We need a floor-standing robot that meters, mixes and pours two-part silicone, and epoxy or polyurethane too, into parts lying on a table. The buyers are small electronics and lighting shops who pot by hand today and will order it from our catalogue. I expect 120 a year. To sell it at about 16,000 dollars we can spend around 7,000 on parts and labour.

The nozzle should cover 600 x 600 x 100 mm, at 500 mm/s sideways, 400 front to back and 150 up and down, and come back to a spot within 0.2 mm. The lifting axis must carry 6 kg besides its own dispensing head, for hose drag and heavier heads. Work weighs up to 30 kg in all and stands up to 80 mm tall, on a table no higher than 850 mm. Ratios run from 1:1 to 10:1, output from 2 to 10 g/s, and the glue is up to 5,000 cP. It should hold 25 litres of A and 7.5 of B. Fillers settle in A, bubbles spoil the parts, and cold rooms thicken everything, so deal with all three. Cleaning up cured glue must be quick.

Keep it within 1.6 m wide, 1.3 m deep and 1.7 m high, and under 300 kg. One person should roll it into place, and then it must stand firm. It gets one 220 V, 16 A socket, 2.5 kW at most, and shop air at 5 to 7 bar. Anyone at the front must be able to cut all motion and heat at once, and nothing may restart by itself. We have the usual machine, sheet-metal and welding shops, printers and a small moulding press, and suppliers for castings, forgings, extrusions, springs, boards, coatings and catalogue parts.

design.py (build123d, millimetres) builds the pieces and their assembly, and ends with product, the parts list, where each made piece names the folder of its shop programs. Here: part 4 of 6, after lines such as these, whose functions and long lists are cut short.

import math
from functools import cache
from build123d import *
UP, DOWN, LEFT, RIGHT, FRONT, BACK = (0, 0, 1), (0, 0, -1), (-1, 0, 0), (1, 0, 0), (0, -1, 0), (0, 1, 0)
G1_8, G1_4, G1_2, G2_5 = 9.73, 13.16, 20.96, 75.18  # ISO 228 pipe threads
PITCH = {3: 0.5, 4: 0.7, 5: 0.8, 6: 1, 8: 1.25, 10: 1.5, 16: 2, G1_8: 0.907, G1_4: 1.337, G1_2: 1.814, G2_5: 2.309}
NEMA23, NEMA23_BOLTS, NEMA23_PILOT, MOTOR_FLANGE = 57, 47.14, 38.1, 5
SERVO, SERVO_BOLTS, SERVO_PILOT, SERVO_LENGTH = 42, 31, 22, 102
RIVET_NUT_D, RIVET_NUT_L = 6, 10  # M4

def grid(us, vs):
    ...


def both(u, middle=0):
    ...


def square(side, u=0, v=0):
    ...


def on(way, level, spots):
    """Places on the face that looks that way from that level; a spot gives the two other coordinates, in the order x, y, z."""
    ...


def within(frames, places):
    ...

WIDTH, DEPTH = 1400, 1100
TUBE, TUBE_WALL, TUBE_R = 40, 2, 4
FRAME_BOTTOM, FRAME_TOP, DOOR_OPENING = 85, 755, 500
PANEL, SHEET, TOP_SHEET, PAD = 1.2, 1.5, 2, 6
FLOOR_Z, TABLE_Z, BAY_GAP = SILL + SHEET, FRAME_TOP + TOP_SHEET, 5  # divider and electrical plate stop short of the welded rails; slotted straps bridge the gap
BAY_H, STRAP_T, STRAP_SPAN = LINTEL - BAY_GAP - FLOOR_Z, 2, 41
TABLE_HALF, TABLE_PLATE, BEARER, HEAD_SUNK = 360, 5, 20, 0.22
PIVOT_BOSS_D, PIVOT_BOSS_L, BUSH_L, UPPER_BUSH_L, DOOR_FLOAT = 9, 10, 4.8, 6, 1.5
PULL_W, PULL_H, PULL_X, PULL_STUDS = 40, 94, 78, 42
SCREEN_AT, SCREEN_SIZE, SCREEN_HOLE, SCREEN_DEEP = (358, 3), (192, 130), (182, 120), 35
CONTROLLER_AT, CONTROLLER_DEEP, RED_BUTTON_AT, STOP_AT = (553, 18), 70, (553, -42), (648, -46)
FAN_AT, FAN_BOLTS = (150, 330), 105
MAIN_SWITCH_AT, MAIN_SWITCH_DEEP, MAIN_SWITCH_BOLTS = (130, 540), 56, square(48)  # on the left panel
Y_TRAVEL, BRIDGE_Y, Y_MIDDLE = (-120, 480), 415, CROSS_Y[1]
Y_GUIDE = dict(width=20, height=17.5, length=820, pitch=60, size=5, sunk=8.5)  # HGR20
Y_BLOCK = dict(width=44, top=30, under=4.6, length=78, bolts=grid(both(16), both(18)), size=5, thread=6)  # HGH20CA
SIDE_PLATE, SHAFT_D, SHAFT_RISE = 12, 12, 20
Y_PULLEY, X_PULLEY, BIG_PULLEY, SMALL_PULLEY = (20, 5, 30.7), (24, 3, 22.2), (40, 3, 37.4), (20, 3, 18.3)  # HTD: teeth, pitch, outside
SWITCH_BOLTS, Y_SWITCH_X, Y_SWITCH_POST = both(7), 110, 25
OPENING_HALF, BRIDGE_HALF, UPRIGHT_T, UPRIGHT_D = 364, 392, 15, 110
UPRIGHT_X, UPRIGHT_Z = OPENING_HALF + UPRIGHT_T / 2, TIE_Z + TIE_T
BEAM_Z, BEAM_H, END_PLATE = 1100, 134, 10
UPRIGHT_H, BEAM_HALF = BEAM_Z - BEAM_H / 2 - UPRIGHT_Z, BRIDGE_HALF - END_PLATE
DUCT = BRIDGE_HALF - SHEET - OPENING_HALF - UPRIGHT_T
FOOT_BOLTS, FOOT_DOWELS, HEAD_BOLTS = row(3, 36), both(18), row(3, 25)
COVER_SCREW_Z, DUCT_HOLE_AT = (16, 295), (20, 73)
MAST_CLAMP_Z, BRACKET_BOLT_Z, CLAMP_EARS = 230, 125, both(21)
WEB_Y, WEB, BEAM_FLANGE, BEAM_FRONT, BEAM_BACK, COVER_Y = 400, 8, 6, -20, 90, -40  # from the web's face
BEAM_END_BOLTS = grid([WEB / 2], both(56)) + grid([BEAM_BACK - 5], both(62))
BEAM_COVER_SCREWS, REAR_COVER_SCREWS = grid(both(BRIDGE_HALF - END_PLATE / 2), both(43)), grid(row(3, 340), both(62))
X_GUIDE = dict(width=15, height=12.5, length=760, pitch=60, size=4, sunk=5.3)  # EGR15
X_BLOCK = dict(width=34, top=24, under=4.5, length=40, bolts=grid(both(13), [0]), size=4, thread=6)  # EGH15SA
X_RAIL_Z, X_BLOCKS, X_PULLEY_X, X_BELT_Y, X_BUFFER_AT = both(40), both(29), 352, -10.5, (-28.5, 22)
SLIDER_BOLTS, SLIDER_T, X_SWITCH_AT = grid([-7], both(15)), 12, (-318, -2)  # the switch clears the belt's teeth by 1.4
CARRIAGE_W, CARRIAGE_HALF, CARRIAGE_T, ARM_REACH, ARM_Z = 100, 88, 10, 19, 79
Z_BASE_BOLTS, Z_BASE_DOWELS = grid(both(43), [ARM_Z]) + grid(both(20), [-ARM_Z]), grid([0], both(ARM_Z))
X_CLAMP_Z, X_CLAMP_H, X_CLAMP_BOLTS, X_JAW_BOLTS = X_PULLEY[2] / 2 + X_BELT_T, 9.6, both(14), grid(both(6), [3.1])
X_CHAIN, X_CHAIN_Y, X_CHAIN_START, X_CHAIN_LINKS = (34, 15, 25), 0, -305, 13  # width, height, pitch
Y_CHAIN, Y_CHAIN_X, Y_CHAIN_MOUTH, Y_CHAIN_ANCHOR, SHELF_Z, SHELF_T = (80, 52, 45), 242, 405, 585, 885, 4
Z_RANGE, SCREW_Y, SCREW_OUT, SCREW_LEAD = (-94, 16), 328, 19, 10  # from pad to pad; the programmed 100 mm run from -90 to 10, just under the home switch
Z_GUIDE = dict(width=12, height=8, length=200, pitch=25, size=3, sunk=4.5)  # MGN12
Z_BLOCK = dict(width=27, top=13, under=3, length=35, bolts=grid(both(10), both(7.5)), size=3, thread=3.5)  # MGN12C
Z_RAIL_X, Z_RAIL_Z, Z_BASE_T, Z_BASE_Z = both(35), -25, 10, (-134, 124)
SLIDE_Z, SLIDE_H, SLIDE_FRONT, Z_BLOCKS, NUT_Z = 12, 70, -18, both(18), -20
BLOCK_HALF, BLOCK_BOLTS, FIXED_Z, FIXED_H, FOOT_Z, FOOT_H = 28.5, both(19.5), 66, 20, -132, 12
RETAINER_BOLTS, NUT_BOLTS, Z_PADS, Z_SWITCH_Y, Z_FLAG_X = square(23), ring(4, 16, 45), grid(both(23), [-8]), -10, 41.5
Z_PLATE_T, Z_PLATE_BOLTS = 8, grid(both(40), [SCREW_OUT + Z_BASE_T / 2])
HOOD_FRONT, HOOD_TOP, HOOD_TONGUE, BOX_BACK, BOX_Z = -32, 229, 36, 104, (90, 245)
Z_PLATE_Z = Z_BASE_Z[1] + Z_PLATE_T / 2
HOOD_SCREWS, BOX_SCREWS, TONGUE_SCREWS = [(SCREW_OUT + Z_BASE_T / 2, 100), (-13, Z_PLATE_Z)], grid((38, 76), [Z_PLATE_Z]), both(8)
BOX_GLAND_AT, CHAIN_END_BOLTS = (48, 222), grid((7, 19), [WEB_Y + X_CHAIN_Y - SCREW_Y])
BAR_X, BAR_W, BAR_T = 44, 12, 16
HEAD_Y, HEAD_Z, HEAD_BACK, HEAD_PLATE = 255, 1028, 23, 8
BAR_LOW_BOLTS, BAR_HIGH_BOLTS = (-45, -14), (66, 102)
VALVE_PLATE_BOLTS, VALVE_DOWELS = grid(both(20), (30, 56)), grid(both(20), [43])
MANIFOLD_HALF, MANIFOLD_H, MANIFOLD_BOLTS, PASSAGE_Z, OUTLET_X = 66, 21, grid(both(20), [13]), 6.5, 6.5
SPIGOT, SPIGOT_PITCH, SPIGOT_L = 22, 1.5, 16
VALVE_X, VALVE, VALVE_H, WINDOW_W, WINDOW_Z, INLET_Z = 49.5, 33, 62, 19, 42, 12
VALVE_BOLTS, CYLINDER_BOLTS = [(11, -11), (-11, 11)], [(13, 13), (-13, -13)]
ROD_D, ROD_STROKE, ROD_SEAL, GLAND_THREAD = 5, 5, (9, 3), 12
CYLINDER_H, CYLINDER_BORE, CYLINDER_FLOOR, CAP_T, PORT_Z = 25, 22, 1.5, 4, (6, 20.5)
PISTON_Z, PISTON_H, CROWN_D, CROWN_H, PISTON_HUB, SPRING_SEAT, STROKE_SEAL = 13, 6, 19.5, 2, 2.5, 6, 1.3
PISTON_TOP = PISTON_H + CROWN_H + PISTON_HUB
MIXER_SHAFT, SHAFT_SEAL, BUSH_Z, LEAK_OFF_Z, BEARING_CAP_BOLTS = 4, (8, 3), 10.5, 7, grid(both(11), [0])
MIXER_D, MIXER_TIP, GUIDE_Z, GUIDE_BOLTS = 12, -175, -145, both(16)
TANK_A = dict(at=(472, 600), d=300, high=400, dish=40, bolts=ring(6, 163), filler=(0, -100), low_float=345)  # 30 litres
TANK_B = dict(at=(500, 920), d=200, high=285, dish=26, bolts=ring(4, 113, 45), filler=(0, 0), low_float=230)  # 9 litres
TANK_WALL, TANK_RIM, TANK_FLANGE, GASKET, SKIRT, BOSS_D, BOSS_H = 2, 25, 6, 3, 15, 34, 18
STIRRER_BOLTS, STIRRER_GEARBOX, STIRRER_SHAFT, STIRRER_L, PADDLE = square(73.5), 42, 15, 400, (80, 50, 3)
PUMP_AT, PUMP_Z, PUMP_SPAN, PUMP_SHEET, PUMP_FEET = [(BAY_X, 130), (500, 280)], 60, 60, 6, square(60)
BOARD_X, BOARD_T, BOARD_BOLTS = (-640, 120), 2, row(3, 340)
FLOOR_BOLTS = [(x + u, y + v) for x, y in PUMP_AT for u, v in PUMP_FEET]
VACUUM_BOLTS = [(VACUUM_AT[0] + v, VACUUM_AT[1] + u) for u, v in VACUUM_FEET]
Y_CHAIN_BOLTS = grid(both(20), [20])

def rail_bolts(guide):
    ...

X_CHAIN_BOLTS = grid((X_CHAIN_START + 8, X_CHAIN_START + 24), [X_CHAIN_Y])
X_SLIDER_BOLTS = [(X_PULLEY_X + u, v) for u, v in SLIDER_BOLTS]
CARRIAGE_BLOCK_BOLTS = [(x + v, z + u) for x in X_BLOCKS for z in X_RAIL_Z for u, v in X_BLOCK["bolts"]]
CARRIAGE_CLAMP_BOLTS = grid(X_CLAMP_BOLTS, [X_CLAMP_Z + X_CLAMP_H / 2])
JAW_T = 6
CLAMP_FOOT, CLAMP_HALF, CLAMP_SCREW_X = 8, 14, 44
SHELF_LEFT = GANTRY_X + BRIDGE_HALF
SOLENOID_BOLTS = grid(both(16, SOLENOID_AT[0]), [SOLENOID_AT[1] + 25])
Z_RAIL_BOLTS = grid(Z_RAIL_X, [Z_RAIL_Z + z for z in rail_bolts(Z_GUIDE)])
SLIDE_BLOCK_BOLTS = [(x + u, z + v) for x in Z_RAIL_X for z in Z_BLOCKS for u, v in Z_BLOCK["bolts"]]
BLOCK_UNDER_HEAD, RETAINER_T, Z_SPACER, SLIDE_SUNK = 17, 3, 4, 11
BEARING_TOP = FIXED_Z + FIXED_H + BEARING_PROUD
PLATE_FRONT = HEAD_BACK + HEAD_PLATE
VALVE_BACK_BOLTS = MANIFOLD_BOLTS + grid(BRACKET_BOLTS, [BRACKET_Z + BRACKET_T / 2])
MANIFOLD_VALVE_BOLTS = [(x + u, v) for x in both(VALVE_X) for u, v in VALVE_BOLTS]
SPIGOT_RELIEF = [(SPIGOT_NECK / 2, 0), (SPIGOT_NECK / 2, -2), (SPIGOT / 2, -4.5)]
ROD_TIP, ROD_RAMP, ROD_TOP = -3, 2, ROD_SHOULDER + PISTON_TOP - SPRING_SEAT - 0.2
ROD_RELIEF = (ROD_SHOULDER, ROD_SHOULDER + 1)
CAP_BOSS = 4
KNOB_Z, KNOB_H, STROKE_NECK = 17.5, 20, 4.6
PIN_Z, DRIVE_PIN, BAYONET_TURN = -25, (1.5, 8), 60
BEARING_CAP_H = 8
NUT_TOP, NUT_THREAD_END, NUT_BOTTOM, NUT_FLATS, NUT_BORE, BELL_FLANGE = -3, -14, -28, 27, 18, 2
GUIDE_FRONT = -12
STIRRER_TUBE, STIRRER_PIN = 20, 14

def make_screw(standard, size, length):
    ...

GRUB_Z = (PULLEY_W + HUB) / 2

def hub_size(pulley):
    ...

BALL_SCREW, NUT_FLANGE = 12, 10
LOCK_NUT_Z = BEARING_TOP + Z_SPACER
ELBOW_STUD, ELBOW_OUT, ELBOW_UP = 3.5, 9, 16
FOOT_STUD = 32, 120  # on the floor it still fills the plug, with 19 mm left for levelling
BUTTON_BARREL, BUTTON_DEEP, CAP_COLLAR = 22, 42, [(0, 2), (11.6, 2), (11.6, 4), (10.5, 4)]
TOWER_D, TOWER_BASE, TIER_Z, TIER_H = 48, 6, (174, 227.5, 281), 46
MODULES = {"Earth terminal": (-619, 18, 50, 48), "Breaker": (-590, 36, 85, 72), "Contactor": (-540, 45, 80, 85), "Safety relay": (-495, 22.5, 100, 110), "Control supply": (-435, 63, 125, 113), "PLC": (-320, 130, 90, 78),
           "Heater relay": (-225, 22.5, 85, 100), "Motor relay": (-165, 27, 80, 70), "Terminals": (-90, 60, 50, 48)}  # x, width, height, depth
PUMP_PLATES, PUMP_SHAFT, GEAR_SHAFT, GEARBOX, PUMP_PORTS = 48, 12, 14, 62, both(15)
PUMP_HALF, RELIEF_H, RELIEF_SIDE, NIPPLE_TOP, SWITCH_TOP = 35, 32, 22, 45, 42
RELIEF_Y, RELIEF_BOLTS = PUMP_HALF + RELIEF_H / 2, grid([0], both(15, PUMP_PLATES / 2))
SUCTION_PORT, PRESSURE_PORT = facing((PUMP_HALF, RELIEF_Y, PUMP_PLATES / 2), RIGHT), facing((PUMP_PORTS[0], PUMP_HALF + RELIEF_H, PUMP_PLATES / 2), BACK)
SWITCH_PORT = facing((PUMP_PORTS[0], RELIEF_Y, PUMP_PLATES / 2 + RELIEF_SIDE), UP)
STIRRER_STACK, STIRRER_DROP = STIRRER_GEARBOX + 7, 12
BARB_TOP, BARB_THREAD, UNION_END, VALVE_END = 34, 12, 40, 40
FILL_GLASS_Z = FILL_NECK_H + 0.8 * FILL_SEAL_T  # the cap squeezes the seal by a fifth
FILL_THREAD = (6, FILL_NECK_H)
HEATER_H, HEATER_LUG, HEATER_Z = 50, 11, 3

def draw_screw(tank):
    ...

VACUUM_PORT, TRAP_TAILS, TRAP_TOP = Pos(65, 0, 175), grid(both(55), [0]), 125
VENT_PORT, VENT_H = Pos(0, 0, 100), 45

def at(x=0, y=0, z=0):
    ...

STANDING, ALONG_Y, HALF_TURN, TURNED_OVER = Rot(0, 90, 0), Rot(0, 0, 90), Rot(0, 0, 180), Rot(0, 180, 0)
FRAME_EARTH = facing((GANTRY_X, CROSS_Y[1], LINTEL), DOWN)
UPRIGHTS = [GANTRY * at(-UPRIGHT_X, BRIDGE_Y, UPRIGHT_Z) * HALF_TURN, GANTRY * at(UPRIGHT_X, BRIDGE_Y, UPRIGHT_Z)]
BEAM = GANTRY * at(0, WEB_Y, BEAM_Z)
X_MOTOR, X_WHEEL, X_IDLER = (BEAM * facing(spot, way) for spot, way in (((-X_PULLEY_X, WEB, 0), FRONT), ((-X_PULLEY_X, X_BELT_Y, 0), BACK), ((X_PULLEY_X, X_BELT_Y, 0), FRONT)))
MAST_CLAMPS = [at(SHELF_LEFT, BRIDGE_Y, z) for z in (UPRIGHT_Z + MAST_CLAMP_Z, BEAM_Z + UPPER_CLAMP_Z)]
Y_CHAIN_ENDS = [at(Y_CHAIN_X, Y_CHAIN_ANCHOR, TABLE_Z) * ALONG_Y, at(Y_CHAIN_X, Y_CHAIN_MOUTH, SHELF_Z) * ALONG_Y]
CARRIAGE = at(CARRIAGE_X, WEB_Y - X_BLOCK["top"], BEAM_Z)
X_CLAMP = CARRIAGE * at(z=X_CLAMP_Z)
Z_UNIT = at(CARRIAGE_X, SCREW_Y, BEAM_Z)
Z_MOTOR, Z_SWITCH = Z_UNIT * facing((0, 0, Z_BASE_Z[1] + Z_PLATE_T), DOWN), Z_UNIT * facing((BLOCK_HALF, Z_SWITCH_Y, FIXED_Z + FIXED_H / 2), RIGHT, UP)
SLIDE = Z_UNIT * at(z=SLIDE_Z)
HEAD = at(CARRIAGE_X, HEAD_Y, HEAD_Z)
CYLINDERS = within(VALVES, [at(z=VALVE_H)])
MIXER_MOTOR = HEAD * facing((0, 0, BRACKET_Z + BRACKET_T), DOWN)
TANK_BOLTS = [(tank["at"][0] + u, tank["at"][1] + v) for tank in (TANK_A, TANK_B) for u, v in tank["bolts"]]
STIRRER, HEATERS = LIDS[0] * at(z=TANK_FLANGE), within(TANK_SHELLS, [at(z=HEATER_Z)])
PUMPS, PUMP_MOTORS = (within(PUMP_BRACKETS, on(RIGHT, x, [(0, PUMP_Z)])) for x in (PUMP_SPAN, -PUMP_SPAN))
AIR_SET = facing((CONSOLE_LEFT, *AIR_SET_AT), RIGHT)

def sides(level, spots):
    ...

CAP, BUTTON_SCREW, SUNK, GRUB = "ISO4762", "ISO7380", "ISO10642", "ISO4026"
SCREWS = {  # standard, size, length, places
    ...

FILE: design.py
    "Upright cover screw": (BUTTON_SCREW, 4, 8, within(UPRIGHTS, on(FRONT, -UPRIGHT_D / 2, grid([0], COVER_SCREW_Z)) + on(BACK, UPRIGHT_D / 2, grid([0], COVER_SCREW_Z)))),
    "Beam screw": (BUTTON_SCREW, 6, 20, within(UPRIGHTS, on(UP, UPRIGHT_H + BEAM_FLANGE, grid([0], HEAD_BOLTS)))),
    "X rail screw": (CAP, 4, 16, within(BEAM, on(FRONT, X_GUIDE["sunk"] - X_GUIDE["height"], grid(rail_bolts(X_GUIDE), X_RAIL_Z)))),
    "X motor screw": (CAP, 4, 12, within(X_MOTOR, on(DOWN, -MOTOR_FLANGE, square(NEMA23_BOLTS)))),
    "Slider screw": (CAP, 4, 20, within(BEAM, on(BACK, WEB + SLIDER_T, X_SLIDER_BOLTS))),
    "Tension screw": (CAP, 4, 25, within(BEAM, on(RIGHT, BRIDGE_HALF, [(WEB + SLIDER_T / 2, 0)]))),
    "End plate screw": (CAP, 4, 16, within(BEAM, sides(BRIDGE_HALF - 4.5, BEAM_END_BOLTS))),
    "Beam cover screw": (BUTTON_SCREW, 4, 8, within(BEAM, on(FRONT, COVER_Y, BEAM_COVER_SCREWS))),
    "Rear cover screw": (BUTTON_SCREW, 3, 6, within(BEAM, on(BACK, BEAM_BACK + SHEET, REAR_COVER_SCREWS))),
    "X chain screw": (BUTTON_SCREW, 3, 8, within(BEAM, on(UP, BEAM_H / 2 + X_CHAIN[1] / 7, X_CHAIN_BOLTS))),
    "Mast clamp screw": (CAP, 5, 16, within(MAST_CLAMPS, on(RIGHT, CLAMP_FOOT, grid(CLAMP_EARS, [0])))),
    "Pinch screw": (CAP, 4, 20, within(MAST_CLAMPS, on(FRONT, 4.5 - CLAMP_HALF, [(CLAMP_SCREW_X, 0)]))),
    "Shelf screw": (CAP, 5, 12, on(RIGHT, SHELF_LEFT + SHELF_T, [(BRIDGE_Y + y, UPRIGHT_Z + BRACKET_BOLT_Z) for y in CLAMP_EARS])),
    "Deck chain screw": (BUTTON_SCREW, 4, 16, within(Y_CHAIN_ENDS[0], on(UP, Y_CHAIN[1] / 7, [(v, u) for u, v in Y_CHAIN_BOLTS]))),
    "Y chain screw": (BUTTON_SCREW, 4, 12, within(Y_CHAIN_ENDS[1], on(UP, Y_CHAIN[1] / 7, [(v, u) for u, v in Y_CHAIN_BOLTS]))),
    "Solenoid screw": (CAP, 4, 8, on(UP, SHELF_Z + 3, SOLENOID_BOLTS)),
    "Carriage screw": (CAP, 4, 10, within(CARRIAGE, on(FRONT, 4.5 - CARRIAGE_T, CARRIAGE_BLOCK_BOLTS))),
    "Belt block screw": (CAP, 4, 12, within(CARRIAGE, on(FRONT, 4.5 - CARRIAGE_T, CARRIAGE_CLAMP_BOLTS))),
    "Jaw screw": (CAP, 3, 12, within(X_CLAMP, on(DOWN, -JAW_T, X_JAW_BOLTS))),
    "Z base screw": (CAP, 5, 16, within(Z_UNIT, on(FRONT, SCREW_OUT + 5.5, Z_BASE_BOLTS))),
    "Z rail screw": (CAP, 3, 12, within(Z_UNIT, on(FRONT, SCREW_OUT - Z_GUIDE["height"] + Z_GUIDE["sunk"], Z_RAIL_BOLTS))),
    "Z block screw": (CAP, 4, 25, within(Z_UNIT, on(FRONT, SCREW_OUT - BLOCK_UNDER_HEAD, grid(BLOCK_BOLTS, (FIXED_Z + FIXED_H / 2, FOOT_Z + FOOT_H / 2))))),
    "Retainer screw": (CAP, 3, 8, within(Z_UNIT, on(UP, BEARING_TOP + RETAINER_T, RETAINER_BOLTS))),
    "Z plate screw": (CAP, 5, 16, within(Z_UNIT, on(UP, Z_BASE_Z[1] + Z_PLATE_T, Z_PLATE_BOLTS))),
    "Z motor screw": (CAP, 4, 12, within(Z_MOTOR, on(DOWN, -MOTOR_FLANGE, square(NEMA23_BOLTS)))),
    "Chain end screw": (BUTTON_SCREW, 3, 12, within(Z_UNIT, on(UP, Z_PLATE_Z + 16 - X_CHAIN[1] / 2 + X_CHAIN[1] / 7, CHAIN_END_BOLTS))),
    "Hood screw": (BUTTON_SCREW, 3, 6, within(Z_UNIT, sides(CARRIAGE_W / 2 + SHEET, HOOD_SCREWS + BOX_SCREWS) + on(FRONT, HOOD_FRONT, grid(TONGUE_SCREWS, [FOOT_Z + FOOT_H / 2])))),
    "Slide screw": (CAP, 3, 16, within(SLIDE, on(FRONT, SLIDE_FRONT + SLIDE_SUNK, SLIDE_BLOCK_BOLTS))),
    "Ball nut screw": (CAP, 4, 20, within(SLIDE, on(DOWN, NUT_Z - NUT_FLANGE, NUT_BOLTS))),
    "Bar screw": (CAP, 4, 12, within(HEAD, on(FRONT, PLATE_FRONT + 4.5, grid(both(BAR_X), BAR_LOW_BOLTS)))),
    "Head plate screw": (CAP, 4, 30, within(HEAD, on(FRONT, PLATE_FRONT + 4.5, grid(both(BAR_X), BAR_HIGH_BOLTS)))),
    "Valve plate screw": (CAP, 4, 10, within(HEAD, on(FRONT, HEAD_BACK + 4.5, VALVE_PLATE_BOLTS))),
    "Valve back screw": (CAP, 4, 12, within(HEAD, on(BACK, PLATE_FRONT - 4.5, VALVE_BACK_BOLTS))),
    "Valve screw": (CAP, 4, 25, within(HEAD, on(DOWN, 4.5, MANIFOLD_VALVE_BOLTS))),
    "Passage plug": (GRUB, 8, 8, within(HEAD, sides(MANIFOLD_HALF, [(0, PASSAGE_Z)]))),
    "Cylinder screw": (CAP, 3, 35, within(CYLINDERS, on(UP, CYLINDER_H + CAP_T, CYLINDER_BOLTS))),
    "Bearing cap screw": (CAP, 3, 12, within(HEAD, on(UP, MANIFOLD_H + BEARING_CAP_H, BEARING_CAP_BOLTS))),
    "Servo screw": (CAP, 3, 12, within(MIXER_MOTOR, on(DOWN, -6, square(SERVO_BOLTS)))),
    "Guide screw": (CAP, 4, 45, within(HEAD, on(FRONT, GUIDE_FRONT + 4.5, grid(GUIDE_BOLTS, [GUIDE_Z])))),
    "Guide set screw": (GRUB, 3, 6, within(HEAD, on(FRONT, -MIXER_D / 2 - 6, [(0, GUIDE_Z)]))),
    "Tank bolt": (CAP, 6, 25, on(DOWN, FRAME_TOP, TANK_BOLTS)),
    "Heater screw": (CAP, 6, 25, within(HEATERS[0], draw_screw(TANK_A)) + within(HEATERS[1], draw_screw(TANK_B))),
    "Stirrer screw": (CAP, 6, 55, within(STIRRER, on(UP, STIRRER_STACK, STIRRER_BOLTS))),
    "Stirrer pin": (CAP, 5, 30, within(STIRRER, on(FRONT, -STIRRER_TUBE / 2, [(0, -STIRRER_DROP - STIRRER_PIN)]))),
    "Pump screw": (CAP, 6, 55, within(PUMPS, on(UP, PUMP_PLATES, square(NEMA23_BOLTS)))),
    "Relief valve screw": (CAP, 6, 40, within(PUMPS, on(BACK, PUMP_HALF + RELIEF_H, RELIEF_BOLTS))),
    "Gearbox screw": (CAP, 5, 12, within(PUMP_MOTORS, on(UP, PUMP_SHEET, square(NEMA23_BOLTS)))),
    "Pump bracket bolt": (CAP, 6, 16, on(UP, FLOOR_Z + PUMP_SHEET, FLOOR_BOLTS)),
    "Vacuum pump bolt": (CAP, 6, 20, on(UP, FLOOR_Z + 8, VACUUM_BOLTS)),
    "Air set screw": (CAP, 4, 8, within(AIR_SET, on(DOWN, -PANEL, grid(both(15), [0])))),
}


def behind_heads(name, *stacks):
    """Where the screws of that name leave what they clamp; the screws share out the stacks in order."""
    places = SCREWS[name][3]
    return [place * at(z=-stacks[k * len(stacks) // len(places)]) for k, place in enumerate(places)]


RIVET_NUTS = [*behind_heads("Floor screw", SHEET), *behind_heads("Divider screw", PANEL + SHEET, STRAP_T), *behind_heads("Panel screw", PANEL), *behind_heads("Catch screw", 3),
              *behind_heads("Console foot screw", SHEET + TOP_SHEET), *behind_heads("Table plate screw", TABLE_PLATE - HEAD_SUNK), *behind_heads("Table screw", TOP_SHEET),
              *behind_heads("Deck screw", TOP_SHEET), *behind_heads("Plate screw", STRAP_T), FRAME_EARTH]
SMALL_NUTS = within(behind_heads("Socket screw", 1 + SHEET) + behind_heads("Switch plate screw", 2 + SHEET) + behind_heads("Tower screw", TOWER_BASE + SHEET), [TURNED_OVER * Rot(0, 0, 30)])
PLACES, BOXES = {}, {}


def put(name, piece, *places):
    """The copies of a piece; their places and boxes are kept for the welds and the order of assembly."""
    PLACES[name] = [place for some in places for place in (some if isinstance(some, list) else [some])]
    copies = [place * piece for place in PLACES[name]]
    if name in FRAME:
        BOXES.update({f"{name}-{k}": copy.bounding_box() for k, copy in enumerate(copies, 1)})
    return copies


def screws(name):
    standard, size, length, places = SCREWS[name]
    return put(name, make_screw(standard, size, length), places)


# ================================================================ pieces
STEEL, SHEET_STEEL, GALVANISED, STAINLESS, FREE_STAINLESS = "mild steel S235", "steel DC01", "galvanised steel DX51D", "stainless steel 304", "stainless steel 303"
ALLOY, SHEET_ALLOY, BRASS = "aluminium 6061-T6", "aluminium 5052-H32", "brass C360"
WHITE, BLUE, GOLD, SILVER, BLACK = "#f1f1f4 paint", "#4486c6 paint", "#e3c45c anodised aluminium", "anodised aluminium", "black plastic"
FRAME = ["Corner post", "Console post", "Centre post", "Stub post", "Sill rail", "Lintel rail", "Front top rail", "Rear rail", "Side rail", "Deck rail", "Cross tube", "Deck bearer", "Table bearer",
         "Caster plate", "Bed pad", "Y motor plate"]
MADE = [  # material, finish, pieces
    (STEEL, WHITE, FRAME + ["Foot plug", "Pivot boss", "Chain shelf", "Pump bracket"]),
    (SHEET_STEEL, WHITE, ["Button strip", "Console shell", "Console cheek"]),
    (SHEET_STEEL, BLUE, ["Door", "Left panel", "Right panel", "Rear panel"]),
    (GALVANISED, "zinc steel", ["Floor", "Divider", "Electrical plate", "Home flag", "Slot guard", "Strap"]),
    (STAINLESS, "#101114 glossy paint", ["Table", "Side strip", "Deck"]),
    (STAINLESS, "stainless steel", ["Drip tray", "Tray end", "Mast", "Tank A shell", "Tank B shell", "Tank A bottom", "Tank B bottom", "Tank A flange", "Tank B flange", "Tank A lid", "Tank B lid", "Outlet boss",
                                    "Stirrer shaft", "Paddle"]),
    ("spring steel", "steel", ["Valve spring"]),
    (FREE_STAINLESS, "stainless steel", ["Cross shaft", "Shaft spacer", "Idler spacer", "Z spacer", "Valve rod", "Mixer shaft", "Mixer nut", "Stroke screw A", "Stroke screw B"]),
    (BRASS, "brass", ["Door bush", "Upper door bush", "Gland", "Piston", "Shaft bush"]),
    (ALLOY, SILVER, ["Table plate", "Y bed", "Y stop", "Shaft housing", "Y idler plate", "Y belt clamp", "Tie plate", "Left end plate", "Right end plate", "X idler slider", "X carriage", "X belt block", "X belt jaw",
                     "Mast clamp", "Z base", "Z bearing block", "Bearing retainer", "Z foot block", "Z motor plate", "Z slide", "Slide bar", "Cylinder", "Cylinder cap"]),
    (ALLOY, "#26231f anodised aluminium", ["Upright"]),
    (ALLOY, GOLD, ["Head plate", "Valve plate", "Motor bracket", "Manifold", "Valve body", "Bearing cap", "Tube guide"]),
    ("aluminium 6063-T6", SILVER, ["Beam"]),
    (SHEET_ALLOY, SILVER, ["Left upright cover", "Right upright cover", "Beam cover", "Beam rear cover", "Z hood", "Z rear box"]),
    ("foam", "black rubber", ["Tank A gasket", "Tank B gasket"]),
    ("FR4", "green plastic", ["Motion card"]),
]
STANDARD = {
    "ISO4032 M3": ["Pull nut", "Small nut"], "ISO10511 M4": ["Y motor nut", "Earth nut", "Deck nut"], "ISO7040 M5": ["Stirrer nut"], "ISO7040 M6": ["Floor nut"],
    "STUD M4x10": ["Earth stud"], "ISO4035 M6": ["Stroke nut"], "ISO4035 M8x1": ["Z lock nut"], "ISO4035 M16": ["Foot nut"],
    "DIN315 M6": ["Wing nut"], "CLINCH M4": ["Clinch nut", "Plate nut", "Divider nut"], "STANDOFF M3x10": ["Card post"], "FOOT 10x3": ["Z pad"],
    "ISO2338 5x14": ["Valve dowel", "Spindle dowel"], "ISO2338 5x16": ["Carriage dowel"], "ISO2338 5x20": ["Upright dowel"],
    "BEARING 624": ["Mixer bearing", "Mixer bearing ring"], "BEARING 625": ["Idler bearing", "Idler bearing ring"], "BEARING 626": ["Z foot bearing", "Z foot bearing ring"],
    "BEARING 6001": ["Shaft bearing", "Shaft bearing ring"], "ORING 12x1.5": ["Face ring"], "ORING 18x2": ["Piston ring"], "ORING 22.5x1.5": ["Cap ring"],
}
METAL, BRIGHT, INOX, NICKEL = ("steel", "zinc steel"), ("steel", "polished steel"), ("stainless steel", "stainless steel"), ("brass", "nickel")
LIGHT, DARK, RUBBER, SEAL = ("aluminium", "aluminium"), ("steel", "black paint"), ("rubber", "black rubber"), ("rubber FKM", "black rubber")


def plastic(colour):
    return "PA6", f"{colour} plastic"


BOUGHT = {  # what it is sold as: its pieces, each with its material, finish and grams
    "levelling foot M16, base 76": {"Foot": (METAL, 465)},
    "swivel caster 63 mm, 150 kg": {"Caster top": (METAL, 120), "Caster fork": (METAL, 170), "Caster wheel": (plastic("#4a2420"), 90)},
    "fan 120 x 38, 24 V 6 W": {"Fan": (plastic("black"), 260)},
    "cable gland M20 with lock nut": {"Rear gland": (plastic("black"), 7), "Rear gland nut": (plastic("black"), 2)},
    "cable gland M16 with lock nut": {"Box gland": (plastic("black"), 4), "Box gland nut": (plastic("black"), 1)},
    "recessed door pull 94 x 40": {"Door pull": (LIGHT, 36)},
    "magnetic door catch with contact, 24 V 0.5 A": {"Door catch": (plastic("white"), 20)},
    "main switch, two poles, 230 V 25 A, lockable": {"Main switch": (plastic("black"), 130), "Main switch handle": (plastic("#d8262c"), 40)},
    "earth terminal block, six ways, 4 mm2": {"Earth terminal": (plastic("#9ab52c"), 40)},
    "serrated lock washer M4": {"Earth washer": (METAL, 0.15)},
    "D-sub 9 panel socket": {"Pendant socket": (("steel", "#4d6fa8 plastic"), 8)},
    "22 mm push button or selector, 24 V 3 A, with cap and nut": {
        "Button": (("zinc", "chrome"), 40), "Selector knob": (plastic("black"), 5), "Green cap": (plastic("#0f8a55"), 3), "Amber cap": (plastic("#e39a1c"), 3), "Red cap": (plastic("#b3182a"), 3),
        "Black cap": (plastic("black"), 3)},
    "lock nut M22 x 1": {"Button nut": (NICKEL, 8)},
    "emergency stop button 22 mm, two NC contacts 24 V 3 A": {"Stop button": (plastic("#e8c92a"), 35), "Mushroom": (plastic("#e0222c"), 14)},
    "7 inch touch screen, 24 V 8 W": {"Touch screen": (plastic("#2b2d31"), 600), "Screen glass": (("glass", "#4c4f55 glass"), 46)},
    "panel stirrup 182": {"Screen stirrup": (METAL, 70)},
    "two-loop temperature controller 48 x 48, 220 V 3 W": {"Temperature controller": (plastic("black"), 150)},
    "panel stirrup 45": {"Controller stirrup": (METAL, 50)},
    "plate with two toggle switches, 24 V 3 A": {"Switch plate": (DARK, 50)},
    "stack light 50 mm, three tiers and buzzer, 24 V 5 W": {
        "Stack light": (plastic("#e4e4e0"), 330), "Green lens": (plastic("#0c7a3c"), 30), "Amber lens": (plastic("#e07a12"), 30), "Red lens": (plastic("#b8141c"), 30)},
    "DIN rail 35 x 7.5": {"DIN rail": (METAL, 210)},
    "earth-leakage circuit breaker, two poles, 230 V 16 A 30 mA": {"Breaker": (plastic("light grey"), 220)},
    "contactor 230 V 18 A, coil 24 V": {"Contactor": (plastic("dark grey"), 350)},
    "safety relay 24 V, two channels, monitored reset": {"Safety relay": (plastic("yellow"), 190)},
    "power supply 24 V 5 A with fuse": {"Control supply": (LIGHT, 650)},
    "PLC 24 V, 24 inputs and 16 outputs, with two pulse outputs": {"PLC": (plastic("light grey"), 500)},
    "solid-state relay 230 V 15 A with heat sink": {"Heater relay": (plastic("black"), 220)},
    "relay 230 V 10 A on a socket, coil 24 V": {"Motor relay": (plastic("grey"), 110)},
    "terminal block, ten ways, 230 V 24 A, seven with a 5 x 20 fuse": {"Terminals": (plastic("grey"), 120)},
    "stepper driver 48 V 5.6 A": {"Stepper driver": (("aluminium", "black paint"), 280)},
    "servo driver 220 V 100 W": {"Servo driver": (plastic("dark grey"), 800)},
    "power supply 48 V 12.5 A with fuse": {"Motor supply": (LIGHT, 1200)},
    "knurled rivet nut M4, reduced head": {"Rivet nut": (METAL, 1.1)},
    "grommet for a 60 mm hole": {"Divider grommet": (RUBBER, 3)},
    "grommet for a 30 mm hole": {"Lead grommet": (RUBBER, 1.5)},
    "grommet for a 30 mm hole in 6 mm plate": {"Beam grommet": (RUBBER, 2)},
    "edge trim for 2 mm sheet, 300 long": {"Plate grommet": (RUBBER, 5)},
    "edge trim for 2 mm sheet, 270 long": {"Deck grommet": (RUBBER, 4)},
    "edge trim for 1.5 mm sheet, 150 long": {"Cover grommet": (RUBBER, 2)},
    "thread sealing washer M6 with NBR lip": {"Stroke seal": (METAL, 0.6)},
    "normally open solenoid valve G1/8 with filter, 220 V 5 W": {"Vent valve": (("brass", "black plastic"), 80)},
    "self-adhesive cable clip for 3 mm": {"Cable clip": (plastic("white"), 0.4)},
    "ring terminal M4": {"Earth lug": (NICKEL, 0.6)},
    "profile rail HGR20 x 820": {"Y rail": (BRIGHT, 1830)},
    "linear ball block HGH20CA": {"Y block": (BRIGHT, 300)},
    "profile rail EGR15 x 760": {"X rail": (BRIGHT, 955)},
    "linear ball block EGH15SA": {"X block": (BRIGHT, 90)},
    "profile rail MGNR12 x 200": {"Z rail": (BRIGHT, 130)},
    "linear ball block MGN12C": {"Z block": (BRIGHT, 34)},
    "rubber buffer 15 x 32 with stud M5": {"Y buffer": (RUBBER, 9)},
    "rubber buffer 15 x 22 with stud M5": {"X buffer": (RUBBER, 7)},
    "timing pulley HTD 5M, 20 teeth, bore 12": {"Y pulley": (LIGHT, 34)},
    "timing pulley HTD 3M, 40 teeth, bore 12": {"Big pulley": (LIGHT, 53)},
    "timing pulley HTD 3M, 20 teeth, bore 8": {"Small pulley": (LIGHT, 14)},
    "timing pulley HTD 3M, 24 teeth, bore 8": {"X pulley": (LIGHT, 22)},
    "toothed idler HTD 5M, 20 teeth": {"Y idler": (LIGHT, 24)},
    "toothed idler HTD 3M, 24 teeth": {"X idler": (LIGHT, 9)},
    "timing belt HTD 231-3M-15": {"Stage belt": (RUBBER, 8)},
    "timing belt HTD 1820-5M-15": {"Y belt": (RUBBER, 90)},
    "timing belt HTD 1479-3M-15": {"X belt": (RUBBER, 50)},
    "stepper motor NEMA 23 x 76, 2 N m, 48 V 4 A, with 24 V power-off brake of 1 N m, 32 long": {
        "Y motor": (DARK, 1230), "Y rotor": (BRIGHT, 320), "X motor": (DARK, 1230), "X rotor": (BRIGHT, 320)},
    "stepper motor NEMA 23 x 56, 1.2 N m, 48 V 3 A, with 24 V power-off brake": {"Z motor": (DARK, 950), "Z rotor": (BRIGHT, 220)},
    "hexagon spacer M3 x 25": {"Switch post": (NICKEL, 5)},
    "hexagon spacer M5 x 11.5": {"Duct post": (NICKEL, 5)},
    "slotted photo switch, 24 V 15 mA": {"Home switch": (plastic("black"), 3)},
    "drag chain 10 x 27, lying run": {"X chain": (plastic("black"), 70)},
    "drag chain 10 x 27, end link": {"X chain end": (plastic("black"), 8)},
    "drag chain 35 x 64, end links": {"Y chain end": (plastic("black"), 140)},
    "five-port solenoid valve, 24 V 3 W": {"Solenoid valve": (LIGHT, 130), "Solenoid coil": (plastic("black"), 90)},
    "angular contact ball bearing 708": {"Z bearing": (BRIGHT, 9), "Z bearing ring": (BRIGHT, 3)},
    "ball screw 12 x 10 with nut": {"Ball screw": (BRIGHT, 175), "Ball nut": (BRIGHT, 130)},
    "clamp coupling 20 x 25, bores 6 and 8": {"Z coupling": (LIGHT, 18)},
    "clamp coupling 14 x 24, bores 5 and 8": {"Mixer coupling": (LIGHT, 8)},
    "clamp coupling 32 x 44, bores 12 and 14": {"Pump coupling": (LIGHT, 80)},
    "spring-loaded lip seal 5 x 9 x 3, FKM": {"Rod seal": (SEAL, 0.2)},
    "flat washer 6.4 x 16 x 1, stainless": {"Retaining washer": (INOX, 1.3)},
    "spring-loaded rotary pressure seal 4 x 8 x 3 with back-up ring, FKM, 25 bar": {"Shaft seal": (SEAL, 0.2)},
    "spring pin 1.5 x 8, stainless": {"Drive pin": (INOX, 0.1)},
    "lip seal 15 x 24 x 5, FKM": {"Stirrer seal": (SEAL, 2)},
    "push-in elbow M5, tube 4": {"Air elbow": (plastic("black"), 4)},
    "rubber plug for tube 18 x 2.5": {"Mast cap": (("rubber", "grey rubber"), 2)},
    "push-in tee, tube 6 to 4": {"Air splitter": (plastic("black"), 6)},
    "angle valve G1/8 with hose nut": {"Inlet valve": (INOX, 160), "Inlet handle": (plastic("black"), 4)},
    "elbow G1/8 with hose nut": {"Inlet elbow": (INOX, 62)},
    "servo motor 42 mm, 220 V 100 W, 0.32 N m, with encoder": {"Mixer motor": (DARK, 450), "Mixer rotor": (BRIGHT, 130), "Servo plug": (plastic("white"), 3)},

    "disposable dynamic mixing tube 12 x 160, with bayonet rotor": {"Mixer tube": (("PP", "clear"), 5), "Mixer element": (("acetal (POM)", "#d9675c plastic"), 2.5)},
    "ball valve G1/2 with elbow and hose tail 16": {"Tank valve": (INOX, 300)},
    "hose tail G1/2 x 16": {"Hose barb": (INOX, 62)},
    "bulkhead union G1/2, hose tails 16 and 12": {"Bulkhead union": (INOX, 90)},
    "hose nipple G1/4 with swivel nut": {"Hose nipple": (INOX, 78)},
    "pressure switch G1/8, opens at 16 bar, 24 V 0.5 A": {"Glue pressure switch": (INOX, 70)},
    "welding nipple G2 1/2": {"Fill neck": (INOX, 128)},
    "screw cap G2 1/2 with sight glass and seal": {"Fill cap": (INOX, 240), "Fill glass": (("glass", "clear"), 60), "Fill seal": (SEAL, 4)},
    "weld-on bow handle 100 x 40": {"Lid handle": (INOX, 64)},
    "vacuum gauge 40 mm, G1/8": {"Vacuum gauge": (INOX, 70)},
    "lock nut G1/2": {"Barb nut": (INOX, 11)},
    "band heater 300 x 50, 220 V 1000 W, with thermocouple, thermostat and thermal fuse": {"Heater A": (INOX, 750)},
    "band heater 200 x 50, 220 V 500 W, with thermocouple, thermostat and thermal fuse": {"Heater B": (INOX, 520)},
    "float switch M10 x 255, two levels, 24 V 0.5 A": {"Float switch": (INOX, 95)},
    "float switch M10 x 370, two levels, 24 V 0.5 A": {"Long float switch": (INOX, 120)},
    "induction motor 90 mm, 220 V 60 W, with gearhead 25:1": {"Stirrer motor": (DARK, 3800), "Stirrer output": (BRIGHT, 320)},
    "gear pump, 6 cc a turn": {"Pump A": (INOX, 1950), "Pump A gear": (BRIGHT, 145)},
    "gear pump, 3 cc a turn": {"Pump B": (INOX, 1950), "Pump B gear": (BRIGHT, 145)},
    "flanged bypass relief valve with port seals, set to 20 bar": {"Relief valve": (INOX, 740)},
    "stepper motor NEMA 23 x 76, 48 V 4 A, with planetary gearbox 10:1": {"Pump motor": (DARK, 1650), "Pump rotor": (BRIGHT, 320), "Planet carrier": (BRIGHT, 300)},
    "rotary vane vacuum pump with oil-mist filter, 220 V 370 W": {"Vacuum pump": (("aluminium", "grey paint"), 14000)},
    "twin vacuum inlet trap G1/2, two bowls with float valves": {"Vacuum trap": (plastic("grey"), 350)},
    "filter regulator G1/4 with gauge and pressure switch 24 V": {"Air set": (LIGHT, 480)},
}


def spot(place):
    return [round(v, 3) for v in place.position]


def heading(place, sense=1):
    return [round(sense * v, 6) + 0 for v in place.z_axis.direction]


def threads(male, size, places, depth, pitch=None):
    """Threads that run from each place against its z."""
    return [{"male": male, "d": size, "pitch": pitch or PITCH[size], "from": spot(place), "to": spot(place * at(z=-depth))} for place in places]


def studs(size, depth, top=0, pitch=None):
    return threads(True, size, [at(z=top)], depth, pitch)


def bore_thread(size, depth, top, pitch=None):
    return threads(False, size, [at(z=top)], depth, pitch)


def runner_threads(runner):
    return threads(False, runner["size"], on(UP, runner["top"], runner["bolts"]), runner["thread"])


def grub_thread(pulley, bore):
    return threads(False, 4, on(RIGHT, hub_size(pulley) / 2, [(0, GRUB_Z)]), (hub_size(pulley) - bore) / 2)


THREADS = {
    "Foot": studs(16, FOOT_STUD[1] - FOOT_STUD[0], FOOT_STUD[1]),
    "Rivet nut": bore_thread(4, RIVET_NUT_L - TUBE_WALL, -TUBE_WALL),
    "Fan": threads(False, 4, on(DOWN, 0, square(FAN_BOLTS)), 10),
    "Rear gland": studs(20, 9, pitch=1.5), "Rear gland nut": bore_thread(20, 5, 5, 1.5), "Box gland": studs(16, 9, pitch=1.5), "Box gland nut": bore_thread(16, 4, 4, 1.5),
    "Door pull": threads(True, 3, on(UP, 0, grid([0], both(PULL_STUDS))), 6),
    "Button": studs(BUTTON_BARREL, 14, pitch=1), "Stop button": studs(BUTTON_BARREL, 14, pitch=1), "Button nut": bore_thread(BUTTON_BARREL, 5, 5, 1),
    "Touch screen": threads(False, 4, on(DOWN, -SCREEN_DEEP, grid(both(60), [0])), 9), "Temperature controller": threads(False, 4, on(DOWN, -CONTROLLER_DEEP, [(0, 0)]), 9),
    "Y block": runner_threads(Y_BLOCK), "X block": runner_threads(X_BLOCK), "Z block": runner_threads(Z_BLOCK), "Y buffer": studs(5, 8), "X buffer": studs(5, 8),
    "Y pulley": grub_thread(Y_PULLEY, SHAFT_D), "Big pulley": grub_thread(BIG_PULLEY, SHAFT_D), "Small pulley": grub_thread(SMALL_PULLEY, 8), "X pulley": grub_thread(X_PULLEY, 8),
    "Switch post": studs(3, 6) + bore_thread(3, 9, Y_SWITCH_POST), "Duct post": studs(5, 8) + bore_thread(5, 9, DUCT),
    "Ball screw": studs(8, 8, LOCK_NUT_Z + 6, 1),
    "Air elbow": studs(5, ELBOW_STUD), "Inlet valve": studs(G1_8, 6), "Inlet elbow": studs(G1_8, 6),
    "Tank valve": studs(G1_2, BARB_THREAD), "Hose barb": studs(G1_2, BARB_THREAD), "Barb nut": bore_thread(G1_2, 6, 6), "Float switch": studs(10, 14, 14),
    "Vacuum trap": studs(G1_2, BARB_THREAD) + threads(False, G1_8, [VENT_PORT], 7), "Vent valve": studs(G1_8, 6),
    "Vacuum pump": threads(False, G1_2, [VACUUM_PORT], BARB_THREAD + 4),
    "Long float switch": studs(10, 14, 14), "Bulkhead union": studs(G1_2, BARB_THREAD), "Hose nipple": studs(G1_4, 10), "Glue pressure switch": studs(G1_8, 7), "Vacuum gauge": studs(G1_8, TANK_FLANGE),
    "Fill neck": studs(G2_5, FILL_THREAD[1] - FILL_THREAD[0], FILL_THREAD[1]), "Fill cap": bore_thread(G2_5, FILL_GLASS_Z - FILL_THREAD[0], FILL_GLASS_Z),
    "Relief valve": threads(False, G1_2, [SUCTION_PORT], BARB_THREAD + 4) + threads(False, G1_4, [PRESSURE_PORT], 12) + threads(False, G1_8, [SWITCH_PORT], 9),
    **{f"Pump {side}": threads(False, 6, on(BACK, PUMP_HALF, RELIEF_BOLTS), 10) for side in "AB"},
    "Main switch": threads(False, 4, on(DOWN, 0, MAIN_SWITCH_BOLTS), 10),
    **{f"Heater {side}": threads(False, 6, within(draw_screw(tank), [at(z=-HEATER_LUG - 2)]), HEATER_LUG - 2) for side, tank in (("A", TANK_A), ("B", TANK_B))},
    "Pump motor": threads(False, 5, on(UP, 0, square(NEMA23_BOLTS)), 11), "Air set": threads(False, 4, on(DOWN, 0, grid(both(15), [0])), 9),
    "Foot plug": bore_thread(16, 16, 16), "Pivot boss": bore_thread(5, PIVOT_BOSS_L, PIVOT_BOSS_L),
    "Manifold": studs(SPIGOT, 8.5, SPIGOT_RELIEF[-1][1], SPIGOT_PITCH), "Mixer nut": bore_thread(SPIGOT, 11, NUT_TOP, SPIGOT_PITCH),
    "Valve body": bore_thread(GLAND_THREAD, 6.5, WINDOW_Z, 1), "Gland": studs(GLAND_THREAD, 3.5, -2, 1),
    "Valve rod": studs(3, ROD_TOP - ROD_RELIEF[1], ROD_TOP), "Piston": bore_thread(3, PISTON_TOP - SPRING_SEAT, PISTON_TOP),
    "Cylinder cap": bore_thread(6, CAP_T + CAP_BOSS, CAP_T + CAP_BOSS), "Stroke screw A": studs(6, KNOB_Z - 2, KNOB_Z - 2), "Stroke screw B": studs(6, KNOB_Z - 2, KNOB_Z - 2),
}


def list_pieces():
    pieces = {name: {"folder": name.lower().replace(" ", "_"), "material": material, "finish": finish} for material, finish, names in MADE for name in names}
    pieces |= {name: {"bought": sold} for sold, names in STANDARD.items() for name in names}
    pieces |= {name: {"bought": f"{standard} M{size}x{length}"} for name, (standard, size, length, _) in SCREWS.items()}
    pieces |= {name: {"bought": sold, "material": material, "finish": finish, "grams": grams} for sold, parts in BOUGHT.items() for name, ((material, finish), grams) in parts.items()}
    for name, listed in THREADS.items():
        pieces[name]["threads"] = listed
    return pieces


# ================================================================ copies and steps
def each(*names):
    """All copies of a piece, a copy by its own name, or (piece, number, number, ...)."""
    copies = []
    for name in names:
        if isinstance(name, tuple):
            copies += [f"{name[0]}-{k}" for k in name[1:]]
        else:
            copies += [f"{name}-{k + 1}" for k in range(len(PLACES[name]))] if name in PLACES else [name]
    return copies


def place_of(copy):
    name, _, number = copy.rpartition("-")
    return PLACES[name][int(number) - 1]


def pairs(kind, first, second):
    """Joins copy to copy; where there are fewer of the second, each takes its share of the first."""
    firsts, seconds = each(first), each(second)
    return [[copy, seconds[k * len(seconds) // len(firsts)], kind] for k, copy in enumerate(firsts)]


def frame_welds():
    """A seam wherever two members of the frame butt."""
    copies, welds = list(BOXES), []
    for k, first in enumerate(copies):
        for second in copies[:k]:
            a, b = BOXES[first], BOXES[second]
            shared = sorted(min(high) - max(low) for low, high in zip(zip(a.min, b.min), zip(a.max, b.max)))
            if shared[0] > -0.01 and shared[1] > 5:
                welds.append([first, second, "weld"])
    return welds


def member_at(place):
    """The member of the frame whose wall lies under that place."""
    inside = (place * at(z=-1)).position
    return next(copy for copy, box in BOXES.items() if all(low < v < high for low, v, high in zip(box.min, inside, box.max)))


def first(*names):
    return [{"put": each(*names)}]


def step(way, travel, *names):
    return [{"put": each(*names), "from": list(way), "travel": travel}]


def along(path, *names):
    return [{"put": each(*names), "path": [list(move) for move in path]}]


def laid(how, *names):
    return [{"put": [copy], "in_place": how} for copy in each(*names)]


def axial(travel, *names):
    """Each copy comes along its own z (against it, for a negative travel); those that come the same way share a step."""
    ways = {}
    for copy in each(*names):
        ways.setdefault(tuple(heading(place_of(copy), math.copysign(1, travel))), []).append(copy)
    return [{"put": copies, "from": list(way), "travel": abs(travel)} for way, copies in ways.items()]


def singly(travel, name, *then):
    """Each copy comes by itself along its own z, with its whole way in."""
    return [entry for copy in each(name) for entry in along([[travel * v for v in forward(copy)], *then], copy)]


def drive(*names):
    """Screws go in along their axes."""
    return [entry for name in names for entry in axial(SCREWS[each(name)[0].rpartition("-")[0]][2] + 2, name)]


def drive_singly(name, travel=None, *then):
    """Screws in tight places come one by one, each with its whole way in."""
    return [entry for copy in each(name) for entry in along([[(travel or SCREWS[copy.rpartition("-")[0]][2] + 2) * v for v in forward(copy)], *then], copy)]


def group(name, steps):
    return [{"group": name, "steps": steps}]


def backward(copy):
    return heading(place_of(copy), -1)


def forward(copy):
    return heading(place_of(copy))


def frame_steps():
    steps = first("Sill rail") + step(LEFT, 50, "Corner post-1") + step(RIGHT, 50, "Console post") + step(UP, 50, "Centre post-1") + step(UP, 140, "Lintel rail")
    steps += step(UP, 50, "Stub post-1") + step(UP, 50, "Front top rail") + step(BACK, 50, "Side rail") + step(UP, 50, "Stub post-2") + step(UP, 50, "Deck rail") + step(BACK, 50, ("Corner post", 2, 3))
    for member in ("Rear rail-1", "Centre post-2", "Rear rail-2", "Stub post-3", "Rear rail-3"):
        steps += step(BACK, 50, member)
    steps += step(UP, 140, "Cross tube") + step(UP, 50, "Deck bearer", "Table bearer") + step(UP, 20, "Bed pad") + step(FRONT, 20, "Y motor plate") + step(DOWN, 20, "Foot plug", "Caster plate")
    plate_nuts = range(len(RIVET_NUTS) - len(BOARD_BOLTS), len(RIVET_NUTS))  # they come up from under the table's bearers
    steps += axial(12, "Pivot boss") + singly(12, ("Rivet nut", *range(1, plate_nuts[0]), len(RIVET_NUTS))) + singly(12, ("Rivet nut", *plate_nuts), (0, 0, -60))
    for k in (1, 2, 3, 4):
        steps += group(f"foot {k}", first(("Foot", k)) + step(UP, 70, ("Foot nut", k))) + step(DOWN, 60, f"@foot {k}") + step(DOWN, 20, ("Caster top", k), ("Caster fork", k), ("Caster wheel", k))
    steps += drive_singly("Caster screw", 8.5) + step(LEFT, WIDTH, "Floor") + group("divider", first("Divider") + step(LEFT, 10, "Divider nut")) + step(RIGHT, 560, "@divider")
    return steps + laid("threaded", "Divider grommet")


def bond_steps(k, screw):
    """An earth lug is screwed down on a serrated washer."""
    return axial(5, ("Earth washer", k)) + axial(5, ("Earth lug", k)) + drive(screw)


def electrics_steps():
    plate = first("Electrical plate") + step(BACK, 12, "Card post", "Plate nut") + laid("threaded", "Plate grommet") + step(FRONT, 20, "DIN rail") + drive("DIN rail screw")
    plate += step(FRONT, 20, "Stepper driver", "Servo driver", "Motor supply", "Motion card") + drive("Driver screw", "Card screw") + bond_steps(7, "Earth screw-1")
    steps = group("electrics", plate) + step(LEFT, 830, "@electrics") + singly(20, ("Strap", 1, 2, 3), (0, 0, -60)) + axial(10, ("Strap", 4, 5, 6))
    steps += drive_singly("Plate screw", 20, (0, 0, -60)) + drive("Plate bolt", "Divider screw", "Strap screw") + drive_singly("Floor screw") + step(FRONT, 240, *MODULES)
    for k, side in ((1, "A"), (2, "B")):
        bolts = range(4 * k - 3, 4 * k + 1)
        pump = first(("Pump bracket", k)) + step(LEFT, 70, ("Pump motor", k), ("Pump rotor", k), ("Planet carrier", k)) + drive(("Gearbox screw", *bolts))
        pump += step(RIGHT, 90, ("Pump coupling", k)) + step(RIGHT, 70, f"Pump {side}", f"Pump {side} gear") + drive(("Pump screw", *bolts))
        pump += step(UP, 10, ("Relief valve", k)) + drive(("Relief valve screw", 2 * k - 1, 2 * k)) + axial(15, ("Hose barb", 2 + k), ("Hose nipple", k), ("Glue pressure switch", k))
        steps += group(f"pump {side}", pump) + step(UP, 30, f"@pump {side}") + drive(("Pump bracket bolt", *range(4 * k - 3, 4 * k + 1)))
    steps += group("tray", first("Drip tray") + step(UP, 25, "Tray end")) + step(UP, 30, "@tray") + step(DOWN, 15, ("Floor nut", *range(1, 11)))
    steps += bond_steps(8, "Frame earth screw") + singly(10, "Cable clip")
    return steps + step(RIGHT, 30, "Air set") + drive("Air set screw")


def idler_steps(k, wheel):
    """An idler with its bearings and spacers on its axle."""
    outer, inner = 2 * k - 1, 2 * k
    out, back = forward(wheel), backward(wheel)
    steps = first(wheel) + step(out, 10, ("Idler bearing", outer), ("Idler bearing ring", outer)) + step(back, 15, ("Idler spacer", outer)) + step(back, 10, ("Idler bearing", inner), ("Idler bearing ring", inner))
    return group(f"idler {k}", steps + drive(("Idler axle", k)) + step(back, 16, ("Idler spacer", inner))) + step(out, 12, f"@idler {k}")


def y_axis_steps():
    steps, bolts = [], len(rail_bolts(Y_GUIDE))
    for k in (1, 2):
        bed = first(("Y bed", k)) + step(UP, 20, ("Y rail", k)) + drive(("Y rail screw", *range(bolts * (k - 1) + 1, bolts * k + 1)))
        bed += step(FRONT, 320, ("Y block", 2 * k)) + step(FRONT, 240, ("Y block", 2 * k - 1)) + step(UP, 10, ("Y stop", 2 * k - 1, 2 * k))
        bed += drive(("Y stop screw", *range(4 * k - 3, 4 * k + 1))) + axial(10, ("Y buffer", 2 * k - 1, 2 * k))
        inward = RIGHT if k == 1 else LEFT
        bed += step(inward, 20, ("Y idler plate", k)) + drive(("Idler plate screw", 2 * k - 1, 2 * k), ("Jack screw", k)) + idler_steps(k, f"Y idler-{k}")
        steps += group(f"bed {k}", bed) + step(UP, 90, f"@bed {k}")
    steps += drive("Bed screw")
    shaft = first("Cross shaft") + step(RIGHT, 140, "Big pulley") + step(LEFT, 50, "Y pulley-1") + step(RIGHT, 50, "Y pulley-2")
    for k, way in ((1, LEFT), (2, RIGHT)):
        housing = first(("Shaft housing", k)) + step(forward(f"Shaft spacer-{k}"), 12, ("Shaft bearing", k), ("Shaft bearing ring", k))
        shaft += step(way, 20, ("Shaft spacer", k)) + group(f"housing {k}", housing) + step(way, 15, f"@housing {k}")
    steps += group("shaft", shaft + drive("Shaft set screw")) + along([(0, 0, -5), (0, 150, 0)], "@shaft") + drive_singly("Housing screw", 22, (0, 0, -8))
    low = (0, 0, -70)
    steps += group("y motor", first("Y motor", "Y rotor") + step(LEFT, 25, "Small pulley") + drive("Motor set screw-1")) + along([(32, 0, 0), low], "@y motor")
    steps += drive_singly("Y motor screw", 124, low) + singly(8, "Y motor nut", low)
    steps += step(UP, 10, "Switch post") + step(UP, 10, "Home switch-1") + drive(("Switch screw", 1, 2))
    steps += along([(0, 200, 0), (0, 0, -12.2), (-900, 0, 0)], "Tie plate") + drive("Tie screw") + laid("wound", "Stage belt", "Y belt") + step(DOWN, 26, "Home flag-1") + drive(("Flag screw", 1, 2))
    steps += [entry for k, way in ((1, RIGHT), (2, LEFT)) for entry in along([(0, 0, -3), [45 * v for v in way]], ("Y belt clamp", k))] + drive("Y clamp screw")
    steps += step(UP, 15, "Upright dowel") + step(UP, 40, "Upright") + drive("Upright screw") + axial(10, "Duct post") + step(UP, 310, "Left upright cover", "Right upright cover") + drive("Upright cover screw")
    steps += laid("threaded", "Cover grommet")
    steps += group("table plate", first("Table plate") + step(DOWN, 10, "Slot guard") + drive("Guard screw")) + step(UP, 290, "@table plate")
    return steps + drive("Table plate screw") + step(UP, 290, "Table", "Side strip") + drive("Table screw")


def x_axis_steps():
    steps = step(UP, 20, "Beam") + drive("Beam screw") + step(FRONT, 25, "X rail") + drive("X rail screw") + step(RIGHT, 490, ("X block", 1, 2)) + step(RIGHT, 430, ("X block", 3, 4))
    steps += laid("threaded", "Beam grommet") + bond_steps(9, "Earth screw-2")
    motor = first("X motor", "X rotor") + step(FRONT, 25, "X pulley") + drive("Motor set screw-2")
    steps += group("x motor", motor) + step(BACK, 110, "@x motor") + drive("X motor screw") + step(BACK, 20, "X idler slider") + drive("Slider screw") + idler_steps(3, "X idler-1")
    steps += step(FRONT, 20, "Home switch-2") + drive(("Switch screw", 3, 4)) + laid("wound", "X belt") + step(FRONT, 25, "X belt block") + along([(0, 0, -2), (0, -25, 0)], "X belt jaw") + drive("Jaw screw")
    carriage = first("X carriage") + step(BACK, 10, "Home flag-2") + drive(("Flag screw", 3, 4)) + step(FRONT, 15, "Carriage dowel")
    steps += group("carriage", carriage) + step(FRONT, 30, "@carriage") + drive("Carriage screw", "Belt block screw")
    for k, way, plate in ((2, LEFT, "Left end plate"), (1, RIGHT, "Right end plate")):
        steps += group(plate, first(plate) + axial(10, ("X buffer", k))) + step(way, 40, f"@{plate}")
    steps += drive("End plate screw", "Tension screw") + step(FRONT, 15, "Beam cover") + drive("Beam cover screw") + step(BACK, 10, "Beam rear cover") + drive("Rear cover screw")
    return steps + step(UP, 10, "X chain") + drive("X chain screw")


def z_axis_steps():
    steps = step(FRONT, 15, "Z base") + drive("Z base screw") + step(FRONT, 15, "Z rail") + drive("Z rail screw") + step(UP, 95, ("Z block", 1, 3)) + step(UP, 55, ("Z block", 2, 4))
    slide = first("Ball screw", "Ball nut") + step(UP, 140, "Z slide") + drive("Ball nut screw") + step(UP, 10, "Home flag-3") + drive(("Flag screw", 5, 6))
    head = first("Z bearing block") + step(UP, 20, "Z bearing-1", "Z bearing ring-1") + step(UP, 10, "Z bearing-2", "Z bearing ring-2") + step(UP, 10, "Bearing retainer") + drive("Retainer screw")
    head += step(DOWN, 10, ("Z pad", 1, 2)) + step(RIGHT, 10, "Home switch-3") + drive(("Switch screw", 5, 6))
    foot = first("Z foot block") + step(UP, 10, "Z foot bearing", "Z foot bearing ring") + step(UP, 10, ("Z pad", 3, 4))
    slide += group("fixed end", head) + step(UP, 45, "@fixed end") + step(UP, 25, "Z spacer") + step(UP, 20, "Z lock nut") + step(UP, 15, "Z coupling") + group("free end", foot) + step(DOWN, 12, "@free end")
    steps += group("screw", slide) + step(FRONT, 30, "@screw") + drive("Z block screw", "Slide screw") + step(UP, 15, "Z motor plate") + drive("Z plate screw")
    steps += step(UP, 25, "Z motor", "Z rotor") + drive("Z motor screw") + step(UP, 10, "X chain end") + drive("Chain end screw") + bond_steps(10, "Earth screw-3") + step(FRONT, 70, "Z hood")
    box = first("Z rear box") + step(LEFT, 12, "Box gland") + step(RIGHT, 10, "Box gland nut")
    return steps + group("rear box", box) + step(BACK, 80, "@rear box") + drive("Hood screw")


def valve_steps(k):
    seals, side = range(3 * k - 2, 3 * k + 1), "AB"[k - 1]
    steps = first(("Valve body", k)) + step(DOWN, 6, ("Rod seal", seals[0])) + step(UP, 36, ("Rod seal", seals[1])) + step(UP, 32, ("Gland", k)) + step(UP, 66, ("Valve rod", k))
    steps += group(f"cylinder {side}", first(("Cylinder", k)) + step(UP, 26, ("Rod seal", seals[2]))) + step(UP, 28, f"@cylinder {side}") + step(UP, 25, ("Retaining washer", k)) + step(UP, 25, ("Valve spring", k))
    steps += group(f"piston {side}", first(("Piston", k)) + step(UP, 9, ("Piston ring", k))) + step(UP, 15, f"@piston {side}") + step(UP, 5, ("Cap ring", k)) + step(UP, 5, ("Cylinder cap", k))
    steps += drive(("Cylinder screw", 2 * k - 1, 2 * k)) + group(f"stroke {side}", first(f"Stroke screw {side}") + step(DOWN, 24, ("Stroke nut", k)) + step(DOWN, 16, ("Stroke seal", k))) + step(UP, 16, f"@stroke {side}")
    steps += axial(6, ("Air elbow", 2 * k - 1, 2 * k)) + (step(LEFT, 8, "Inlet valve", "Inlet handle") if k == 1 else step(RIGHT, 8, "Inlet elbow"))
    return group(f"valve {side}", steps) + step(UP, 10, f"@valve {side}")


def head_steps():
    plate = first("Head plate") + step(BACK, 10, "Slide bar") + drive("Bar screw") + step(FRONT, 10, "Valve dowel")
    steps = group("head plate", plate) + step(FRONT, 20, "@head plate") + drive("Head plate screw")
    valve = first("Manifold") + drive("Passage plug") + step(UP, 12, "Shaft bush")
    valve += group("spindle", first("Mixer shaft") + step(DOWN, 55, "Mixer bearing", "Mixer bearing ring")) + step(UP, 55, "@spindle") + step(UP, 40, "Bearing cap") + drive("Bearing cap screw")
    valve += step(DOWN, 22, "Shaft seal-2") + step(DOWN, 19, "Shaft seal-1") + step(RIGHT, 10, "Drive pin")
    valve += step(UP, 12, "Mixer coupling") + step(UP, 5, "Face ring") + valve_steps(1) + valve_steps(2) + drive("Valve screw")
    valve += group("valve plate", first("Valve plate") + step(FRONT, 10, "Spindle dowel")) + step(BACK, 10, "@valve plate") + step(FRONT, 50, "Motor bracket")
    valve += drive("Valve back screw") + step(UP, 30, "Mixer motor", "Mixer rotor", "Servo plug") + drive("Servo screw")
    steps += group("mixing valve", valve) + step(FRONT, 15, "@mixing valve") + drive("Valve plate screw")
    steps += [{**step(DOWN, 15, "Mixer tube", "Mixer element")[0], "turn": {"at": spot(HEAD), "axis": list(UP), "angle": BAYONET_TURN}}]
    return steps + along([(0, 0, -175)], "Mixer nut") + step(DOWN, 40, "Tube guide") + drive("Guide screw", "Guide set screw")


def supply_steps():
    steps = step(UP, 10, "Deck") + drive("Deck screw") + laid("threaded", "Lead grommet", "Deck grommet") + step(UP, 45, ("Bulkhead union", 1, 2)) + step(DOWN, 60, ("Barb nut", 1, 2))
    for k, side, tank, bolts in ((2, "B", TANK_B, range(7, 11)), (1, "A", TANK_A, range(1, 7))):
        vessel = first(f"Tank {side} shell") + step(UP, 10, f"Tank {side} flange") + step(DOWN, 10, f"Tank {side} bottom") + step(DOWN, 10, ("Outlet boss", k))
        steps += group(f"tank {side}", vessel) + step(UP, tank["high"] + 80, f"@tank {side}") + step(DOWN, 180, f"Heater {side}") + drive(("Heater screw", k)) + step(DOWN, 15, ("Tank valve", k))
        steps += drive_singly(("Tank bolt", *bolts), 70)
    steps += along([(0, 0, 3), (0, 780, 0)], "Vacuum pump") + drive("Vacuum pump bolt") + step(DOWN, 15, ("Floor nut", *range(11, 15))) + step(UP, 15, "Vacuum trap") + singly(40, "Vent valve")
    steps += step(UP, 20, "Tank A gasket", "Tank B gasket")
    paddle = first("Stirrer shaft") + step(RIGHT, 10, "Paddle-1") + step(LEFT, 10, "Paddle-2") + step(BACK, 10, "Paddle-3") + step(FRONT, 10, "Paddle-4")
    lid = first("Tank A lid") + step(UP, 10, "Fill neck-1", "Lid handle") + step(UP, 10, "Stirrer seal") + step(UP, 45, "Stirrer motor", "Stirrer output") + drive_singly("Stirrer screw")
    lid += group("paddle", paddle) + step(DOWN, 32, "@paddle") + drive("Stirrer pin") + axial(15, "Stirrer nut") + step(DOWN, 16, "Long float switch") + step(UP, 15, "Hose barb-1", "Vacuum gauge")
    steps += group("lid A", lid) + step(UP, 430, "@lid A")
    steps += group("lid B", first("Tank B lid") + step(UP, 10, "Fill neck-2") + step(DOWN, 16, "Float switch") + step(UP, 15, "Hose barb-2")) + step(UP, 275, "@lid B") + step(UP, 15, "Wing nut")
    steps += [entry for k in (1, 2) for entry in step(UP, 15, ("Fill cap", k), ("Fill glass", k), ("Fill seal", k))]
    steps += step(UP, 10, "Y chain end-1") + step(RIGHT, 10, "Chain shelf") + drive("Shelf screw") + step(UP, 10, "Y chain end-2") + step(UP, 10, "Solenoid valve", "Solenoid coil") + drive("Y chain screw", "Solenoid screw")
    steps += drive("Deck chain screw") + singly(60, "Deck nut")
    return steps + step(RIGHT, 10, "Mast clamp") + drive("Mast clamp screw") + step(UP, 215, "Mast") + drive("Pinch screw") + step(UP, 12, "Mast cap") + step(UP, 10, "Air splitter")


BUTTON_CAPS = ["Selector knob-1", "Green cap-1", "Amber cap-1", "Red cap-1", "Red cap-2", "Black cap-1", "Black cap-2", "Black cap-3"]


def button_steps(numbers, stop):
    """Buttons go in from the front, and their nuts from behind."""
    units = [(f"Button-{k}", BUTTON_CAPS[k - 1]) for k in numbers] + [(f"Stop button-{stop}", f"Mushroom-{stop}")]
    return [entry for unit in units for entry in step(forward(unit[0]), BUTTON_DEEP + 2, *unit)] + axial(BUTTON_DEEP, ("Button nut", *numbers, len(BUTTON_CAPS) + stop))


def earth_steps(k):
    """A stud is pressed into a cover from outside, and takes a serrated washer, a lug and a nut inside, on a spot left bare."""
    return axial(-12, ("Earth stud", k)) + axial(12, ("Earth washer", k)) + axial(12, ("Earth lug", k)) + axial(12, ("Earth nut", k))
